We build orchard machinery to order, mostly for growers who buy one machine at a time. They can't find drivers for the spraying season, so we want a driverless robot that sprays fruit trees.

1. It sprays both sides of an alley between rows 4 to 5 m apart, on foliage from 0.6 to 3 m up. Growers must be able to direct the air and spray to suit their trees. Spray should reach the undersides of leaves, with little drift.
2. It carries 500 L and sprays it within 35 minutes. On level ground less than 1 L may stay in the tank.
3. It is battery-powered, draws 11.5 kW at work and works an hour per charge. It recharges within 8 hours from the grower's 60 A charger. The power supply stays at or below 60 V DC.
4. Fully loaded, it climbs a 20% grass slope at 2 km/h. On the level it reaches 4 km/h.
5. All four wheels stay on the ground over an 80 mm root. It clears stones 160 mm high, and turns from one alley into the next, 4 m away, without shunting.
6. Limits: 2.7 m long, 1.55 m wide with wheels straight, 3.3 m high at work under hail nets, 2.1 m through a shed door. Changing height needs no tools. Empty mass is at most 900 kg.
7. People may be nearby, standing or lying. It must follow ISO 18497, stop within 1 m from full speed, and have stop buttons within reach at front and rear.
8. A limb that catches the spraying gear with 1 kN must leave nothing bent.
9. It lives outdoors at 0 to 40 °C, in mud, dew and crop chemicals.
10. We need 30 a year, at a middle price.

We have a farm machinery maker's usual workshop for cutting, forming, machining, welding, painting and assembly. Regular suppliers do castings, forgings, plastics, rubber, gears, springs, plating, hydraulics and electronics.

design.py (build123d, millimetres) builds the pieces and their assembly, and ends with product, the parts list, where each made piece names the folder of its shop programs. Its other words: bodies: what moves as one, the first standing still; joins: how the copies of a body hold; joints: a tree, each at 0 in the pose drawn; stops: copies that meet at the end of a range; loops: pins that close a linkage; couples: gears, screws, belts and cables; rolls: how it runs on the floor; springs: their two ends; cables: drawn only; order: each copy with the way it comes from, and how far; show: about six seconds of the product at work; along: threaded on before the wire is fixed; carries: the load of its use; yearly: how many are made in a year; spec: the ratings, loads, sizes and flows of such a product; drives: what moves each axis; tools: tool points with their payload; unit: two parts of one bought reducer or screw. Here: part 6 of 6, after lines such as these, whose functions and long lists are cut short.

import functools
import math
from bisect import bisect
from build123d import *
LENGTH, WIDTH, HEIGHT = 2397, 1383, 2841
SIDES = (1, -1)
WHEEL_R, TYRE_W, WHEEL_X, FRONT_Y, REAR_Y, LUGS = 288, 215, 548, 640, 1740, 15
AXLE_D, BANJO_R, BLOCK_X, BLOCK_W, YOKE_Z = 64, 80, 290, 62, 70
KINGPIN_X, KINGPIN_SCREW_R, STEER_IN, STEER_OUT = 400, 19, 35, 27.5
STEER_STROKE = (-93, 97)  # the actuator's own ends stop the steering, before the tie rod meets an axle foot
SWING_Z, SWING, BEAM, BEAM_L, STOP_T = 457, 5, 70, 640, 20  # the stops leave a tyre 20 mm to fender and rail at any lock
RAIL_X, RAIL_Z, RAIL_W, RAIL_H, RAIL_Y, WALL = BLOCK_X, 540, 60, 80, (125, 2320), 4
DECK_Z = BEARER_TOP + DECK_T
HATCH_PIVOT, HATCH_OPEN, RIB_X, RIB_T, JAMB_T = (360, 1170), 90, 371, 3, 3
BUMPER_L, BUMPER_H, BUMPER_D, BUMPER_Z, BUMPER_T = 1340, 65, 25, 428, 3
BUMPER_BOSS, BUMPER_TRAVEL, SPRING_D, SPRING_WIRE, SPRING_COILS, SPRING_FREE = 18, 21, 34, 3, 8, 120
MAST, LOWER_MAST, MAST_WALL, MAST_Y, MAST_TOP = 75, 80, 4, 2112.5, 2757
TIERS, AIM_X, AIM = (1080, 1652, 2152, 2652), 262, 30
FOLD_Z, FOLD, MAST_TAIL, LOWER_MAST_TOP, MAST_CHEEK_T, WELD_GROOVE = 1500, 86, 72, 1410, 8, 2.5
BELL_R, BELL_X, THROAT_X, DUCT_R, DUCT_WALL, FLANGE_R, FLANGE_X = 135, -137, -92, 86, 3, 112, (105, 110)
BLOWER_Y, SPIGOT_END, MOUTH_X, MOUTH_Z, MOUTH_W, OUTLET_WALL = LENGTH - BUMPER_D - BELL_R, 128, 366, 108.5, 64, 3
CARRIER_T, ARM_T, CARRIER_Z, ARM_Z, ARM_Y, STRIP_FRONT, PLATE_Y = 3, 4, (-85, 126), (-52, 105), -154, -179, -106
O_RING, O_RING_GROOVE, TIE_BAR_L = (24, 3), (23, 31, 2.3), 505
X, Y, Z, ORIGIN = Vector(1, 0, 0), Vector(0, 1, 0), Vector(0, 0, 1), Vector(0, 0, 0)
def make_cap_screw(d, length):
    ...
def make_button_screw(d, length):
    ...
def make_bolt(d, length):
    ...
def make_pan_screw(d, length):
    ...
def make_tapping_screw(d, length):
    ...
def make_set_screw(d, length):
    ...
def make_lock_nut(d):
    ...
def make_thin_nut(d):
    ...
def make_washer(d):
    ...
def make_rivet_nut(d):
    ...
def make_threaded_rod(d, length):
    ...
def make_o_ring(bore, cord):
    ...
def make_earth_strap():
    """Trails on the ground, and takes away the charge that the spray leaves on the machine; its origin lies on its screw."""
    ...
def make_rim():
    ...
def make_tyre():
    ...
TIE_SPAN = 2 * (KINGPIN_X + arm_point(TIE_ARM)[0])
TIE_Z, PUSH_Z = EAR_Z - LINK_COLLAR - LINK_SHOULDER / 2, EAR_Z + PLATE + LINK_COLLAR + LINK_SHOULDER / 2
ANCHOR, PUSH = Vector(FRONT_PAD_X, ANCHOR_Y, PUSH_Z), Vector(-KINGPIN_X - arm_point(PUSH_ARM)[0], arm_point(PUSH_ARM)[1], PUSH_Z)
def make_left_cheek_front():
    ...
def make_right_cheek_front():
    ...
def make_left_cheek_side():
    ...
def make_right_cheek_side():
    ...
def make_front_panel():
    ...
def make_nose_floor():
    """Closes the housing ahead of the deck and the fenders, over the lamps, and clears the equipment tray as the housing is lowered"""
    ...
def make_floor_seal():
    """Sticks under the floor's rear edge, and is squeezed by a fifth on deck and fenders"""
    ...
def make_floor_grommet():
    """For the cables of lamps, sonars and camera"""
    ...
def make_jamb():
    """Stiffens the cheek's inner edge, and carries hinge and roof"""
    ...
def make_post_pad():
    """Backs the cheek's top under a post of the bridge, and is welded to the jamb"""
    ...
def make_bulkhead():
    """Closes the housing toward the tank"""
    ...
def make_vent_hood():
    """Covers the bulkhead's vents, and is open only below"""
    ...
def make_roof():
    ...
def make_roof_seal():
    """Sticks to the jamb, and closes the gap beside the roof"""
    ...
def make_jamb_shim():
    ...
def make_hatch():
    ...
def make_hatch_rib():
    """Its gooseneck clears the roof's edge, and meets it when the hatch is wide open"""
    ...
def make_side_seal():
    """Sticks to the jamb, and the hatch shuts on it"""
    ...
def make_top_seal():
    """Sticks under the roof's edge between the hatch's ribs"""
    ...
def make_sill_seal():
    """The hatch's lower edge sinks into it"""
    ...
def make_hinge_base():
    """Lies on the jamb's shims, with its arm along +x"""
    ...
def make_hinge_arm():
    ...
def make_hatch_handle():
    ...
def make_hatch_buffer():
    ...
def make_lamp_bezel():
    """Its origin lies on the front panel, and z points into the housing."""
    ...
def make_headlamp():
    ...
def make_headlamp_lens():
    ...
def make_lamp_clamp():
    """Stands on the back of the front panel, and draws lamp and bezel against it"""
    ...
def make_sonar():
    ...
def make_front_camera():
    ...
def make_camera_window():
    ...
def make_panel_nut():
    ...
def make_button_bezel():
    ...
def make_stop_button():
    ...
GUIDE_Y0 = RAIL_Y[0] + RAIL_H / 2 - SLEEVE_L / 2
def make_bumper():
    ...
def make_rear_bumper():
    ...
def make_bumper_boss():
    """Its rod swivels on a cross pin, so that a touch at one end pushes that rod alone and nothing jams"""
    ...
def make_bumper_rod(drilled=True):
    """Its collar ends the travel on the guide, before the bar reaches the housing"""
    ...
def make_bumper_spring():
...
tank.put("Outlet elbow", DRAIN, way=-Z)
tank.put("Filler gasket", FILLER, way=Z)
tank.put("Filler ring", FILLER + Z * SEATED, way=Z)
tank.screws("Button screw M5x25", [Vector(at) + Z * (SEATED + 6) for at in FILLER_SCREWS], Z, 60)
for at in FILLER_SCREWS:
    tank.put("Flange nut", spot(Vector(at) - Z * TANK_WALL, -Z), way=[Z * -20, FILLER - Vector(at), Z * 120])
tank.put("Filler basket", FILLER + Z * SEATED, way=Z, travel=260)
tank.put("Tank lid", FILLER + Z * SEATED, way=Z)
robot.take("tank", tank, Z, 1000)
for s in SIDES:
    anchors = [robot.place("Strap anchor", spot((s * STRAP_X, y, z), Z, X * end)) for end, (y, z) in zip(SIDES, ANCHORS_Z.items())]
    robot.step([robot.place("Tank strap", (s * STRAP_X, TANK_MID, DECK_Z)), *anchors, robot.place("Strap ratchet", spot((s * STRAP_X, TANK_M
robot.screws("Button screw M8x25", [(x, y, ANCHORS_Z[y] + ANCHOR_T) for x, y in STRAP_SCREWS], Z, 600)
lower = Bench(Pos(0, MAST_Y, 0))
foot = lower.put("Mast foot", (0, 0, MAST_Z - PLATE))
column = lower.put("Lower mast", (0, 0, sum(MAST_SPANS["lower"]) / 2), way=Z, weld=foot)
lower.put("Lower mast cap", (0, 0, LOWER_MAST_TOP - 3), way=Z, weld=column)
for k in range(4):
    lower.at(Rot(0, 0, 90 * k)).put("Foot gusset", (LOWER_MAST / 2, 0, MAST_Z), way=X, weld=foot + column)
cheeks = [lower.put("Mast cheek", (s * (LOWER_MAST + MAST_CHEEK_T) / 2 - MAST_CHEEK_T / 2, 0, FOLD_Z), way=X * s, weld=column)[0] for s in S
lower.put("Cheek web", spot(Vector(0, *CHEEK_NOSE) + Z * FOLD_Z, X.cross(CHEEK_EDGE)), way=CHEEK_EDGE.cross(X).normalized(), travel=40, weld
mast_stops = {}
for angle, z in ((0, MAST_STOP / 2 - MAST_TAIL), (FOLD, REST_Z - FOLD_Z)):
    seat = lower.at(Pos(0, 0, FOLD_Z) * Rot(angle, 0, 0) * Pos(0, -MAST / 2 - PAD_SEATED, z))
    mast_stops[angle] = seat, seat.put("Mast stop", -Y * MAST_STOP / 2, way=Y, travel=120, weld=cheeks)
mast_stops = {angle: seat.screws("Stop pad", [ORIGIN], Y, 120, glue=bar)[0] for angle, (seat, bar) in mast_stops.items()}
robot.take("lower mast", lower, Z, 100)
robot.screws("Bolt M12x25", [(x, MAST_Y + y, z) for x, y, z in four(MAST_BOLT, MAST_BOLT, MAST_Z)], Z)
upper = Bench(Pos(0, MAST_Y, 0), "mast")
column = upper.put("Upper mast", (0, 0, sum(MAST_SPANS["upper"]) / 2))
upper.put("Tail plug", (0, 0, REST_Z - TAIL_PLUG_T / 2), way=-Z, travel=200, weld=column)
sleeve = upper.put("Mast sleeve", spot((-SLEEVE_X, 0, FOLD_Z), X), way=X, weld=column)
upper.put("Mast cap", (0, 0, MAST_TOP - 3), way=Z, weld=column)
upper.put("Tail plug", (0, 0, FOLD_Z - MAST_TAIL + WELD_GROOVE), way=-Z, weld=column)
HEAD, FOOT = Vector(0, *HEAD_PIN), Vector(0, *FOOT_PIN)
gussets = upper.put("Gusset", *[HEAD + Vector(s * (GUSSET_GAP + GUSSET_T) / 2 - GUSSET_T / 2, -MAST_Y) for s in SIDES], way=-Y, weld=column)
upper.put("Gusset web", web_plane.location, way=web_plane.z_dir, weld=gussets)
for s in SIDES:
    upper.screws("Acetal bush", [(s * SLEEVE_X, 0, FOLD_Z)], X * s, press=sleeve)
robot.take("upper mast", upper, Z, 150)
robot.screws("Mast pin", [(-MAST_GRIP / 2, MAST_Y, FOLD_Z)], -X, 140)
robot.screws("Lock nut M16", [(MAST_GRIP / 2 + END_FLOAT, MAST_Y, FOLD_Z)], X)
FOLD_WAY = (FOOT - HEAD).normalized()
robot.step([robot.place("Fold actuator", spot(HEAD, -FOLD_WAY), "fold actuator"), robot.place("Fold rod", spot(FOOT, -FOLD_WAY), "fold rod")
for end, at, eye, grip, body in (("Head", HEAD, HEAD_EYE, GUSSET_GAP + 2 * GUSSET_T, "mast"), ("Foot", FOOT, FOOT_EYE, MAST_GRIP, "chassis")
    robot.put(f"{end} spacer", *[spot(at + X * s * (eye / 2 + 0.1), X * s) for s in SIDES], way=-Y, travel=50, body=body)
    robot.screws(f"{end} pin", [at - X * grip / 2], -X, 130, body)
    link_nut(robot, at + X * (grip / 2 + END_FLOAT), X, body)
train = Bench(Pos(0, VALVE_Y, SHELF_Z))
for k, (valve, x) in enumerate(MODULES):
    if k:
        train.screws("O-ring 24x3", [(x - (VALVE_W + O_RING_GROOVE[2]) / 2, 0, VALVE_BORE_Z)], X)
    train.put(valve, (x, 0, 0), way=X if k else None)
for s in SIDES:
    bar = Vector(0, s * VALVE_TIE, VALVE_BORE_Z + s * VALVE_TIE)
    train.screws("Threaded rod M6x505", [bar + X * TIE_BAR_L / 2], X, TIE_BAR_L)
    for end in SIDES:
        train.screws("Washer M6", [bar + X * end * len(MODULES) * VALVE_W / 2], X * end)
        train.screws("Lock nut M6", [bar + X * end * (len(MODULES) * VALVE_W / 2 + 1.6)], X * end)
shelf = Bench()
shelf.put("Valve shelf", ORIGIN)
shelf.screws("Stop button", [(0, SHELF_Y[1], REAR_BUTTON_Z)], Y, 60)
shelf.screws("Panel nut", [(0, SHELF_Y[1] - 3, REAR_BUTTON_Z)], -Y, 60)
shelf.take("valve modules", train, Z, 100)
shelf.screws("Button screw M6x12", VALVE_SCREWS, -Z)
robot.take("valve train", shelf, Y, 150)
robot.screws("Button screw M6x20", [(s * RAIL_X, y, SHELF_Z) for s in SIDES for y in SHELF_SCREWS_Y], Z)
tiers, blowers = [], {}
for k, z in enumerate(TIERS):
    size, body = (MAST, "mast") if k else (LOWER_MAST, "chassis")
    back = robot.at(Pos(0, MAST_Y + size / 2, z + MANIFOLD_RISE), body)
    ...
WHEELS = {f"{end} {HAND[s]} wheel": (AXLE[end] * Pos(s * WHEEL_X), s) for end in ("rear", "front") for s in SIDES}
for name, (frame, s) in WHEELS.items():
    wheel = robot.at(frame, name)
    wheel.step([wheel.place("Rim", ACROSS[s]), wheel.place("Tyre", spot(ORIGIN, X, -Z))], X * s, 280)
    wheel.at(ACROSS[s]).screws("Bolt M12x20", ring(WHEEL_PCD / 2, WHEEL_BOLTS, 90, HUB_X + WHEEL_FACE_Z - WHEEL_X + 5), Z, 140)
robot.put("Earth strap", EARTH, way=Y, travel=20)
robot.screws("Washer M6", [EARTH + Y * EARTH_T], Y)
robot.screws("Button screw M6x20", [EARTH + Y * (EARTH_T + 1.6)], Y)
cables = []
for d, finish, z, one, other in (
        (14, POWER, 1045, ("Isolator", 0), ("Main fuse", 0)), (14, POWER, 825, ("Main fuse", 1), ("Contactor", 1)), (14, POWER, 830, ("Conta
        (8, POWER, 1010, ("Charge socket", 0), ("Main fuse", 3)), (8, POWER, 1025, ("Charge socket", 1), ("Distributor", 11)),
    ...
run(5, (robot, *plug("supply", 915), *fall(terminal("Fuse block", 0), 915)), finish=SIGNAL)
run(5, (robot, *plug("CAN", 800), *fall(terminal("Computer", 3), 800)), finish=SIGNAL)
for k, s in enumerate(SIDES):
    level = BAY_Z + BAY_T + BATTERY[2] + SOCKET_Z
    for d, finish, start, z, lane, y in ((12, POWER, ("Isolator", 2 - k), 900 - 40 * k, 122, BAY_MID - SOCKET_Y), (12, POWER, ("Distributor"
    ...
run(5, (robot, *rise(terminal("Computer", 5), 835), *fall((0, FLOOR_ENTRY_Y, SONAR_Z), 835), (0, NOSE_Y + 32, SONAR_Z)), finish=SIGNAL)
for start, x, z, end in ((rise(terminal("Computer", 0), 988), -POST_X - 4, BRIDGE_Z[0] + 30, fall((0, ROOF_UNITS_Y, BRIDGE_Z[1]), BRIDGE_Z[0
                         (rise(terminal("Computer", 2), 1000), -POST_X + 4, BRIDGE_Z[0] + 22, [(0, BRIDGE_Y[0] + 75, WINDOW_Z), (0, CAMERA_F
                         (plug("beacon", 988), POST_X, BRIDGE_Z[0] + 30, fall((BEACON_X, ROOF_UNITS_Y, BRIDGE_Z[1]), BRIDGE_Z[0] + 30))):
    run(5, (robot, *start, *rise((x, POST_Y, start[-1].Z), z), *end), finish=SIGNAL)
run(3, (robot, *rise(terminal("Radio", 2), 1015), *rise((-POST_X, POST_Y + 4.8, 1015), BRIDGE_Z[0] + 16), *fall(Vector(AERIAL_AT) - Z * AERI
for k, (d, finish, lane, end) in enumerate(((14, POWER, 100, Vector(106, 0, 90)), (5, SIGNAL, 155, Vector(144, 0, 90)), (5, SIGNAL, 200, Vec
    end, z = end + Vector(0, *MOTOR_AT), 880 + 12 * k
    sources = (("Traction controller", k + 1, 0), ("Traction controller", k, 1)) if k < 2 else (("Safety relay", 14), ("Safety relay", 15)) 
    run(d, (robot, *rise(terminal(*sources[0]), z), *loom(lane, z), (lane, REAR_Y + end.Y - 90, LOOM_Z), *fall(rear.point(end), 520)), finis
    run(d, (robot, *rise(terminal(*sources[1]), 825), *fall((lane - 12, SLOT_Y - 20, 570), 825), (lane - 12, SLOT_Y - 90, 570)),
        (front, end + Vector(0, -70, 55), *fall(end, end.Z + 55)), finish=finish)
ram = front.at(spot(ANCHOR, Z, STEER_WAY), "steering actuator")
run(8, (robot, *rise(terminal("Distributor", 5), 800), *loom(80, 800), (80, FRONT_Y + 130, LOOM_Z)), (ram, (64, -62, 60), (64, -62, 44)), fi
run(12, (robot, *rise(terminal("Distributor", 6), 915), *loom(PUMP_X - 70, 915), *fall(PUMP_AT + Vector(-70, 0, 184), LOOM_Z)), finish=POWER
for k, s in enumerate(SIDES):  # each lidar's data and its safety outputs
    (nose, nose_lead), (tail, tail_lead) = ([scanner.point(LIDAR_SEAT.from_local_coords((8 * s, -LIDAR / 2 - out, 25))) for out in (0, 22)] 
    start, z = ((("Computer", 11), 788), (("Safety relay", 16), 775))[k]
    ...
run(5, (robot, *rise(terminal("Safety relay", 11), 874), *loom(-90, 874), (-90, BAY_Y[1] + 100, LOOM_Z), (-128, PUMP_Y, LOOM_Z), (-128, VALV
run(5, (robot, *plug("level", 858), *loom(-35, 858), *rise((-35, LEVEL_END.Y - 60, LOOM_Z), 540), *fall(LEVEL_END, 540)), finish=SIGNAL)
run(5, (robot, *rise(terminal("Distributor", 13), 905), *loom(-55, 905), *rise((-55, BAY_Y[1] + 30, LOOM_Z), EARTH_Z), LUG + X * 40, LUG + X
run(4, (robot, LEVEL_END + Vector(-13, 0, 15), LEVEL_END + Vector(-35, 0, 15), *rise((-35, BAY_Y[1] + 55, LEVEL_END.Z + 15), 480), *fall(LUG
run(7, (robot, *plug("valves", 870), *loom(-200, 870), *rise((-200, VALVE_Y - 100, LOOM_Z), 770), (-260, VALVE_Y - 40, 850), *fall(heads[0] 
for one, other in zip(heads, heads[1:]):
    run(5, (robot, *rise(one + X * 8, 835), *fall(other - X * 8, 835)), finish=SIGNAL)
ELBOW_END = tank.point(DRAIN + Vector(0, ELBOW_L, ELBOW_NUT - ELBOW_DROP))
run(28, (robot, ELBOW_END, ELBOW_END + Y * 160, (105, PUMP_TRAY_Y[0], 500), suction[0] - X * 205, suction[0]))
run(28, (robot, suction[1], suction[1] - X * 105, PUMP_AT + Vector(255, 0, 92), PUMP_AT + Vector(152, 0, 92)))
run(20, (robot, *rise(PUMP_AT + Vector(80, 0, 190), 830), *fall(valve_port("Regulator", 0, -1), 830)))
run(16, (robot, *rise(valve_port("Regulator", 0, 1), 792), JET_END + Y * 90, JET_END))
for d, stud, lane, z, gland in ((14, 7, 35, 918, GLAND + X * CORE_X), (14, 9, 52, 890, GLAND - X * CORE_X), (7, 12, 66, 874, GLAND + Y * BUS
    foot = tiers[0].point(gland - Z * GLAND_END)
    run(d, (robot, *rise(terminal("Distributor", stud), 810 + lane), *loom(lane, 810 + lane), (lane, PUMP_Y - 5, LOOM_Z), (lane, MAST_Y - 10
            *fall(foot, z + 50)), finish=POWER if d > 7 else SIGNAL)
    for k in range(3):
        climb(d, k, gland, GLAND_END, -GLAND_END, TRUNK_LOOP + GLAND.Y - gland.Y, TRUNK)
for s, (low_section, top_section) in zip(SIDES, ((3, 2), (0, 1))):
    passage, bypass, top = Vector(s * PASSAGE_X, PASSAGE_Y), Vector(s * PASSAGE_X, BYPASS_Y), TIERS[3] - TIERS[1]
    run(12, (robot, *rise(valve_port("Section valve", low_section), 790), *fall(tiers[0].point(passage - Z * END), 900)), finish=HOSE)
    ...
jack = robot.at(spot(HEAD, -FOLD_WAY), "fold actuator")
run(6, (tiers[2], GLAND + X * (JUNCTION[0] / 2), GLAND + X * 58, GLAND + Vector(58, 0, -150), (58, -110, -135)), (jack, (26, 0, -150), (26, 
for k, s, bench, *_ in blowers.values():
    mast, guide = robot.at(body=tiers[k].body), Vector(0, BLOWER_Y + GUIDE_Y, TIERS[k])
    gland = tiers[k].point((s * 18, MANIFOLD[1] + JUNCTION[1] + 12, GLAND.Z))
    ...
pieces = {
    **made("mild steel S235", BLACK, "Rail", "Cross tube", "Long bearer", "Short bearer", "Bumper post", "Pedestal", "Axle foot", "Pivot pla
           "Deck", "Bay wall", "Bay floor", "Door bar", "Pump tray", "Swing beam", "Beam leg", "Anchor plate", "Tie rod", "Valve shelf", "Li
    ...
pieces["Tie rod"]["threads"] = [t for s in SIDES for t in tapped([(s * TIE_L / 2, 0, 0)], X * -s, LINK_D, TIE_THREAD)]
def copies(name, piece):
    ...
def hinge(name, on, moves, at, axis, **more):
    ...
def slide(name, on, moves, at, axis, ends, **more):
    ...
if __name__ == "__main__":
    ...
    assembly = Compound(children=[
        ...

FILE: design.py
        *copies("Pan screw M3x6", make_pan_screw(3, 6)),  # Pan screw M3x6
        *copies("Button screw M5x10", make_button_screw(5, 10)),  # Button screw M5x10
        *copies("Control lid", make_control_lid()),  # Control lid
        *copies("Lid gasket", make_lid_gasket()),  # Lid gasket
        *copies("Button screw M4x8", make_button_screw(4, 8)),  # Button screw M4x8
        *copies("Button screw M8x25", make_button_screw(8, 25)),  # Button screw M8x25
        *copies("Bulkhead", make_bulkhead()),  # Bulkhead
        *copies("Vent hood", make_vent_hood()),  # Vent hood
        *copies("Left cheek side", make_left_cheek_side()),  # Left cheek side
        *copies("Left cheek front", make_left_cheek_front()),  # Left cheek front
        *copies("Jamb", make_jamb()),  # Jamb
        *copies("Post pad", make_post_pad()),  # Post pad
        *copies("Right cheek side", make_right_cheek_side()),  # Right cheek side
        *copies("Right cheek front", make_right_cheek_front()),  # Right cheek front
        *copies("Front panel", make_front_panel()),  # Front panel
        *copies("Nose floor", make_nose_floor()),  # Nose floor
        *copies("Floor seal", make_floor_seal()),  # Floor seal
        *copies("Floor grommet", make_floor_grommet()),  # Floor grommet
        *copies("Hatch buffer", make_hatch_buffer()),  # Hatch buffer
        *copies("Sill seal", make_sill_seal()),  # Sill seal
        *copies("Side seal", make_side_seal()),  # Side seal
        *copies("Grommet", make_grommet()),  # Grommet
        *copies("Lamp bezel", make_lamp_bezel()),  # Lamp bezel
        *copies("Headlamp", make_headlamp()),  # Headlamp
        *copies("Headlamp lens", make_headlamp_lens()),  # Headlamp lens
        *copies("Lamp clamp", make_lamp_clamp()),  # Lamp clamp
        *copies("Button screw M8x12", make_button_screw(8, 12)),  # Button screw M8x12
        *copies("Button bezel", make_button_bezel()),  # Button bezel
        *copies("Stop button", make_stop_button()),  # Stop button
        *copies("Panel nut", make_panel_nut()),  # Panel nut
        *copies("Sonar", make_sonar()),  # Sonar
        *copies("Front camera", make_front_camera()),  # Front camera
        *copies("Camera window", make_camera_window()),  # Camera window
        *copies("Hatch", make_hatch()),  # Hatch
        *copies("Hatch rib", make_hatch_rib()),  # Hatch rib
        *copies("Hatch handle", make_hatch_handle()),  # Hatch handle
        *copies("Tapping screw 4.2x13", make_tapping_screw(4.2, 13)),  # Tapping screw 4.2x13
        *copies("Hinge base", make_hinge_base()),  # Hinge base
        *copies("Hinge arm", make_hinge_arm()),  # Hinge arm
        *copies("Button screw M5x8", make_button_screw(5, 8)),  # Button screw M5x8
        *copies("Roof", make_roof()),  # Roof
        *copies("Roof seal", make_roof_seal()),  # Roof seal
        *copies("Jamb shim", make_jamb_shim()),  # Jamb shim
        *copies("Button screw M6x16", make_button_screw(6, 16)),  # Button screw M6x16
        *copies("Top seal", make_top_seal()),  # Top seal
        *copies("Bridge beam", make_bridge_beam()),  # Bridge beam
        *copies("Bridge post", make_bridge_post()),  # Bridge post
        *copies("Post plug", make_post_plug()),  # Post plug
        *copies("Depth camera", make_depth_camera()),  # Depth camera
        *copies("Bridge cap", make_bridge_cap()),  # Bridge cap
        *copies("Antenna", make_antenna()),  # Antenna
        *copies("Aerial", make_aerial()),  # Aerial
        *copies("Beacon", make_beacon()),  # Beacon
        *copies("Antenna dome", make_antenna_dome()),  # Antenna dome
        *copies("Button screw M8x20", make_button_screw(8, 20)),  # Button screw M8x20
        *copies("Lock nut M6", make_lock_nut(6)),  # Lock nut M6
        *copies("Bumper", make_bumper()),  # Bumper
        *copies("Rear bumper", make_rear_bumper()),  # Rear bumper

        *copies("Bumper boss", make_bumper_boss()),  # Bumper boss
        *copies("Bumper rod", make_bumper_rod()),  # Bumper rod
        *copies("Set screw M6x35", make_set_screw(6, 35)),  # Set screw M6x35
        *copies("Bumper spring", make_bumper_spring()),  # Bumper spring
        *copies("Stop washer", make_stop_washer()),  # Stop washer
        *copies("Tank", make_tank()),  # Tank
        *copies("Port gasket", make_port_gasket()),  # Port gasket
        *copies("Tank outlet", make_tank_outlet()),  # Tank outlet
        *copies("Outlet elbow", make_outlet_elbow()),  # Outlet elbow
        *copies("Back nut", make_back_nut()),  # Back nut
        *copies("Agitator", make_agitator()),  # Agitator
        *copies("Level sensor", make_level_sensor()),  # Level sensor
        *copies("Filler gasket", make_filler_gasket()),  # Filler gasket
        *copies("Filler ring", make_filler_ring()),  # Filler ring
        *copies("Button screw M5x25", make_button_screw(5, 25)),  # Button screw M5x25
        *copies("Flange nut", make_flange_nut()),  # Flange nut
        *copies("Filler basket", make_filler_basket()),  # Filler basket
        *copies("Tank lid", make_tank_lid()),  # Tank lid
        *copies("Tank strap", make_tank_strap()),  # Tank strap
        *copies("Strap anchor", make_strap_anchor()),  # Strap anchor
        *copies("Strap ratchet", make_strap_ratchet()),  # Strap ratchet
        *copies("Mast foot", make_mast_foot()),  # Mast foot
        *copies("Lower mast", make_lower_mast()),  # Lower mast
        *copies("Lower mast cap", make_lower_mast_cap()),  # Lower mast cap
        *copies("Foot gusset", make_foot_gusset()),  # Foot gusset
        *copies("Mast cheek", make_mast_cheek()),  # Mast cheek
        *copies("Cheek web", make_cheek_web()),  # Cheek web
        *copies("Mast stop", make_mast_stop()),  # Mast stop
        *copies("Stop pad", make_stop_pad()),  # Stop pad
        *copies("Bolt M12x25", make_bolt(12, 25)),  # Bolt M12x25
        *copies("Upper mast", make_upper_mast()),  # Upper mast
        *copies("Mast sleeve", make_mast_sleeve()),  # Mast sleeve
        *copies("Mast cap", make_mast_cap()),  # Mast cap
        *copies("Tail plug", make_tail_plug()),  # Tail plug
        *copies("Gusset", make_gusset()),  # Gusset
        *copies("Gusset web", make_gusset_web()),  # Gusset web
        *copies("Mast pin", make_mast_pin()),  # Mast pin
        *copies("Fold actuator", make_fold_actuator()),  # Fold actuator
        *copies("Fold rod", make_fold_rod()),  # Fold rod
        *copies("Head spacer", make_head_spacer()),  # Head spacer
        *copies("Head pin", make_head_pin()),  # Head pin
        *copies("Foot spacer", make_foot_spacer()),  # Foot spacer
        *copies("Foot pin", make_foot_pin()),  # Foot pin
        *copies("Valve shelf", make_valve_shelf()),  # Valve shelf
        *copies("Pressure filter", make_valve("Pressure filter")),  # Pressure filter
        *copies("Regulator", make_valve("Regulator")),  # Regulator
        *copies("Flow meter", make_valve("Flow meter")),  # Flow meter
        *copies("Section valve", make_valve("Section valve")),  # Section valve
        *copies("Gauge", make_valve("Gauge")),  # Gauge
        *copies("O-ring 24x3", make_o_ring(*O_RING)),  # O-ring 24x3
        *copies("Threaded rod M6x505", make_threaded_rod(6, TIE_BAR_L)),  # Threaded rod M6x505
        *copies("Lidar", make_lidar()),  # Lidar
        *copies("Lidar bracket", make_lidar_bracket()),  # Lidar bracket
        *copies("Manifold", make_manifold()),  # Manifold
        *copies("Manifold sleeve", make_manifold_sleeve()),  # Manifold sleeve
        *copies("Hose fitting", make_hose_fitting()),  # Hose fitting
        *copies("Tube fitting", make_tube_fitting()),  # Tube fitting
        *copies("Junction box", make_junction_box()),  # Junction box
        *copies("Cap screw M6x70", make_cap_screw(6, 70)),  # Cap screw M6x70
        *copies("Lower arm sleeve", make_lower_arm_sleeve()),  # Lower arm sleeve
        *copies("Left tier arm", make_left_tier_arm()),  # Left tier arm
        *copies("Arm rib", make_arm_rib()),  # Arm rib
        *copies("Left carrier", make_left_carrier()),  # Left carrier
        *copies("Right tier arm", make_right_tier_arm()),  # Right tier arm
        *copies("Right carrier", make_right_carrier()),  # Right carrier
        *copies("Cap screw M8x100", make_cap_screw(8, 100)),  # Cap screw M8x100
        *copies("Lock nut M8", make_lock_nut(8)),  # Lock nut M8
        *copies("Aim shim", make_aim_shim()),  # Aim shim
        *copies("Cage", make_cage()),  # Cage
        *copies("Aim pivot", make_aim_pivot()),  # Aim pivot
        *copies("Thin nut M12", make_thin_nut(12)),  # Thin nut M12
        *copies("Washer M6", make_washer(6)),  # Washer M6
        *copies("Fan duct", make_fan_duct()),  # Fan duct
        *copies("Fan motor", make_fan_motor()),  # Fan motor
        *copies("Fan rotor", make_fan_rotor()),  # Fan rotor
        *copies("Cap screw M4x12", make_cap_screw(4, 12)),  # Cap screw M4x12
        *copies("Tail cone", make_tail_cone()),  # Tail cone
        *copies("Impeller", make_impeller()),  # Impeller
        *copies("Washer M8", make_washer(8)),  # Washer M8
        *copies("Guard", make_guard()),  # Guard
        *copies("Fan driver", make_fan_driver()),  # Fan driver
        *copies("Charger", make_charger()),  # Charger
        *copies("Outlet", make_outlet()),  # Outlet
        *copies("Clamp ring", make_clamp_ring()),  # Clamp ring
        *copies("Rivet nut M4", make_rivet_nut(4)),  # Rivet nut M4
        *copies("Nozzle holder", make_nozzle_holder()),  # Nozzle holder
        *copies("Nozzle", make_nozzle()),  # Nozzle
        *copies("Nozzle cap", make_nozzle_cap()),  # Nozzle cap
        *copies("Thin nut M10", make_thin_nut(10)),  # Thin nut M10
        *copies("Electrode", make_electrode()),  # Electrode
        *copies("Potting", make_potting()),  # Potting
        *copies("Button screw M4x16", make_button_screw(4, 16)),  # Button screw M4x16
        *copies("Tapping screw 4.8x16", make_tapping_screw(4.8, 16)),  # Tapping screw 4.8x16
        *copies("Upper arm sleeve", make_upper_arm_sleeve()),  # Upper arm sleeve
        *copies("Port plug", make_port_plug()),  # Port plug
        *copies("Rim", make_rim()),  # Rim
        *copies("Tyre", make_tyre()),  # Tyre
        *copies("Bolt M12x20", make_bolt(12, 20)),  # Bolt M12x20
        *copies("Earth strap", make_earth_strap()),  # Earth strap
    ])

# 5.4 N m x 120 x 0.9, shared by two wheels, takes a full tank up 13 degrees on grass at 2.4 km/h. The field is weakened from there to 4.8 km/h,
# where half that torque is left, and the controller's current limit sets the peak
TRACTION = {"rated": 292, "peak": 440, "speed": 264, "brake": True}
AIMS = [name.replace("blower", "aim") for name in blowers]
FANS = [name.replace("blower", "fan") for name in blowers]
FIRST_BLOWER = blowers["left blower 1"][2]

product = {
    "name": "Orchard spraying robot",
    "yearly": 30,
    "pieces": pieces,
    "bodies": bodies,
    "joins": joins,  # screws without a lock nut also get thread locker, and bushes and bearings are greased
    "joints": [
        hinge("axle swing", "chassis", "front axle", (0, FRONT_Y, SWING_Z), Y, range=[-SWING, SWING], holds_by="load"),
        hinge("steering", "front axle", "right knuckle", front.point((-KINGPIN_X, 0, 0)), Z, range=[-STEER_IN, STEER_OUT]),
        hinge("left kingpin", "front axle", "left knuckle", front.point((KINGPIN_X, 0, 0)), Z, range=[-STEER_OUT - 1, STEER_IN + 1]),
        hinge("tie rod end", "right knuckle", "tie rod", front.point((-TIE_SPAN / 2, TIE_Y, TIE_Z)), Z),
        hinge("steering anchor", "front axle", "steering actuator", front.point(ANCHOR), Z),
        slide("steering stroke", "steering actuator", "steering rod", front.point(PUSH), STEER_WAY, list(STEER_STROKE)),
        *[hinge(f"{HAND[s]} half shaft", "front axle", f"{HAND[s]} half shaft", front.point((s * BLOCK_X, 0, 0)), X) for s in SIDES],
        *[hinge(name, f"{HAND[s]} knuckle" if "front" in name else "chassis", name, frame.position, X) for name, (frame, s) in WHEELS.items()],
        hinge("mast fold", "chassis", "mast", (0, MAST_Y, FOLD_Z), X, range=[0, FOLD]),
        hinge("fold actuator eye", "mast", "fold actuator", HEAD, X),
        slide("fold stroke", "fold actuator", "fold rod", FOOT, FOLD_WAY, [-302.5, 2.5]),
        *[hinge(aim, "mast" if k else "chassis", name, bench.point((0, PLATE_Y, 0)), Y * -s, range=[-AIM, AIM], holds_by=[screw, carrier])
          for aim, (name, (k, s, bench, carrier, screw, _)) in zip(AIMS, blowers.items())],
        *[hinge(fan, name, fan, row[2].point(ORIGIN), row[2].way(-X)) for fan, (name, row) in zip(FANS, blowers.items())],
        hinge("hatch", "chassis", "hatch", (0, *HATCH_PIVOT), -X, range=[0, HATCH_OPEN], holds_by=["Hinge base-1", "Hinge arm-1"]),
        *[slide(name, "chassis", name, end.point((RAIL_X, GUIDE_Y0, BUMPER_Z)), Y * turn, [0, BUMPER_TRAVEL]) for name, (end, turn) in BUMPERS.items()]],
    "loops": [
        {"between": ["tie rod", "left knuckle"], "at": list(front.point((TIE_SPAN / 2, TIE_Y, TIE_Z))), "axis": [0, 0, 1]},
        {"between": ["steering rod", "right knuckle"], "at": list(front.point(PUSH)), "axis": [0, 0, 1]},
        {"between": ["fold rod", "chassis"], "at": list(FOOT), "axis": [1, 0, 0]}],

    "couples": [{"follows": f"{HAND[s]} half shaft", "drive": f"front {HAND[s]} wheel", "ratio": 1, "between": [f"Front half shaft-{k + 1}", f"Stub shaft-{k + 1}"], "unit": True} for k, s in enumerate(SIDES)],
    "stops": [
        *[{"joint": "axle swing", "at": -s * SWING, "between": ["Swing beam-1", stop]} for s, stop in zip(SIDES, swing_stops)],
        *[{"joint": aim, "at": end * AIM, "between": [row[4], row[3]]} for aim, row in zip(AIMS, blowers.values()) for end in SIDES],
        *[{"joint": "mast fold", "at": angle, "between": ["Upper mast-1", stop]} for angle, stop in mast_stops.items()],
        {"joint": "hatch", "at": 0, "between": ["Hatch rib-1", "Hatch buffer-1"]},
        {"joint": "hatch", "at": HATCH_OPEN, "between": ["Hatch rib-1", "Roof-1"]},
        *bumper_stops],
    "springs": bumper_springs,
    "drives": [
        *[{"joint": f"{end} {HAND[s]} wheel", "with": f"{end} {HAND[-s]} wheel", "by": [f"{end.title()} motor-1", f"{end.title()} half shaft-{k + 1}"], **TRACTION}
          for end in ("rear", "front") for k, s in enumerate(SIDES)],
        {"joint": "steering", "by": ["Steering actuator-1", "Steering rod-1"], "rated": 370, "peak": 555, "speed": 13, "brake": True},
        # 6000 N on the least lever, 128 mm with the mast upright; the screw locks itself, and keeps the mast on either stop
        {"joint": "mast fold", "by": ["Fold actuator-1", "Fold rod-1"], "rated": 768, "peak": 768, "speed": 3.4, "brake": True},
        *[{"joint": fan, "by": row[5], "rated": 0.9, "peak": 1.5, "speed": 54000} for fan, row in zip(FANS, blowers.values())]],
    "rolls": {"along": [0, -1, 0], "wheels": [[name, f"Tyre-{k + 1}"] for k, name in enumerate(WHEELS)]},
    "tools": [{"on": "Tank-1", "at": [0, TANK_MID, DECK_Z + 235], "payload_kg": 500}],
    "carries": [{"on": ["Tank-1"], "newtons": 4900}],
    "cables": cables,
    "order": robot.steps,
    "show": [
        {"move": {"roll": 500, **{fan: 1440 for fan in FANS}, **{aim: 20 for aim in AIMS}}, "seconds": 1.5},
        {"move": {"roll": 900, "steering": -30, **{fan: 2880 for fan in FANS}, **{aim: -15 for aim in AIMS}}, "seconds": 1.5},
        {"move": {"steering": 0, **{aim: 0 for aim in AIMS}}, "seconds": 1},
        {"move": {"mast fold": FOLD}, "seconds": 2}],
    "spec": {"size": [LENGTH, WIDTH, HEIGHT], "grams": 773000, "volts": 51, "watts": 11500, "run_hours": 1,
             "flows": [{"of": "air", "in": list(FIRST_BLOWER.point((THROAT_X - 20, 0, 60))), "out": list(FIRST_BLOWER.point((MOUTH_X - 30, 0, MOUTH_Z + 35))), "bore": 20}]},
}
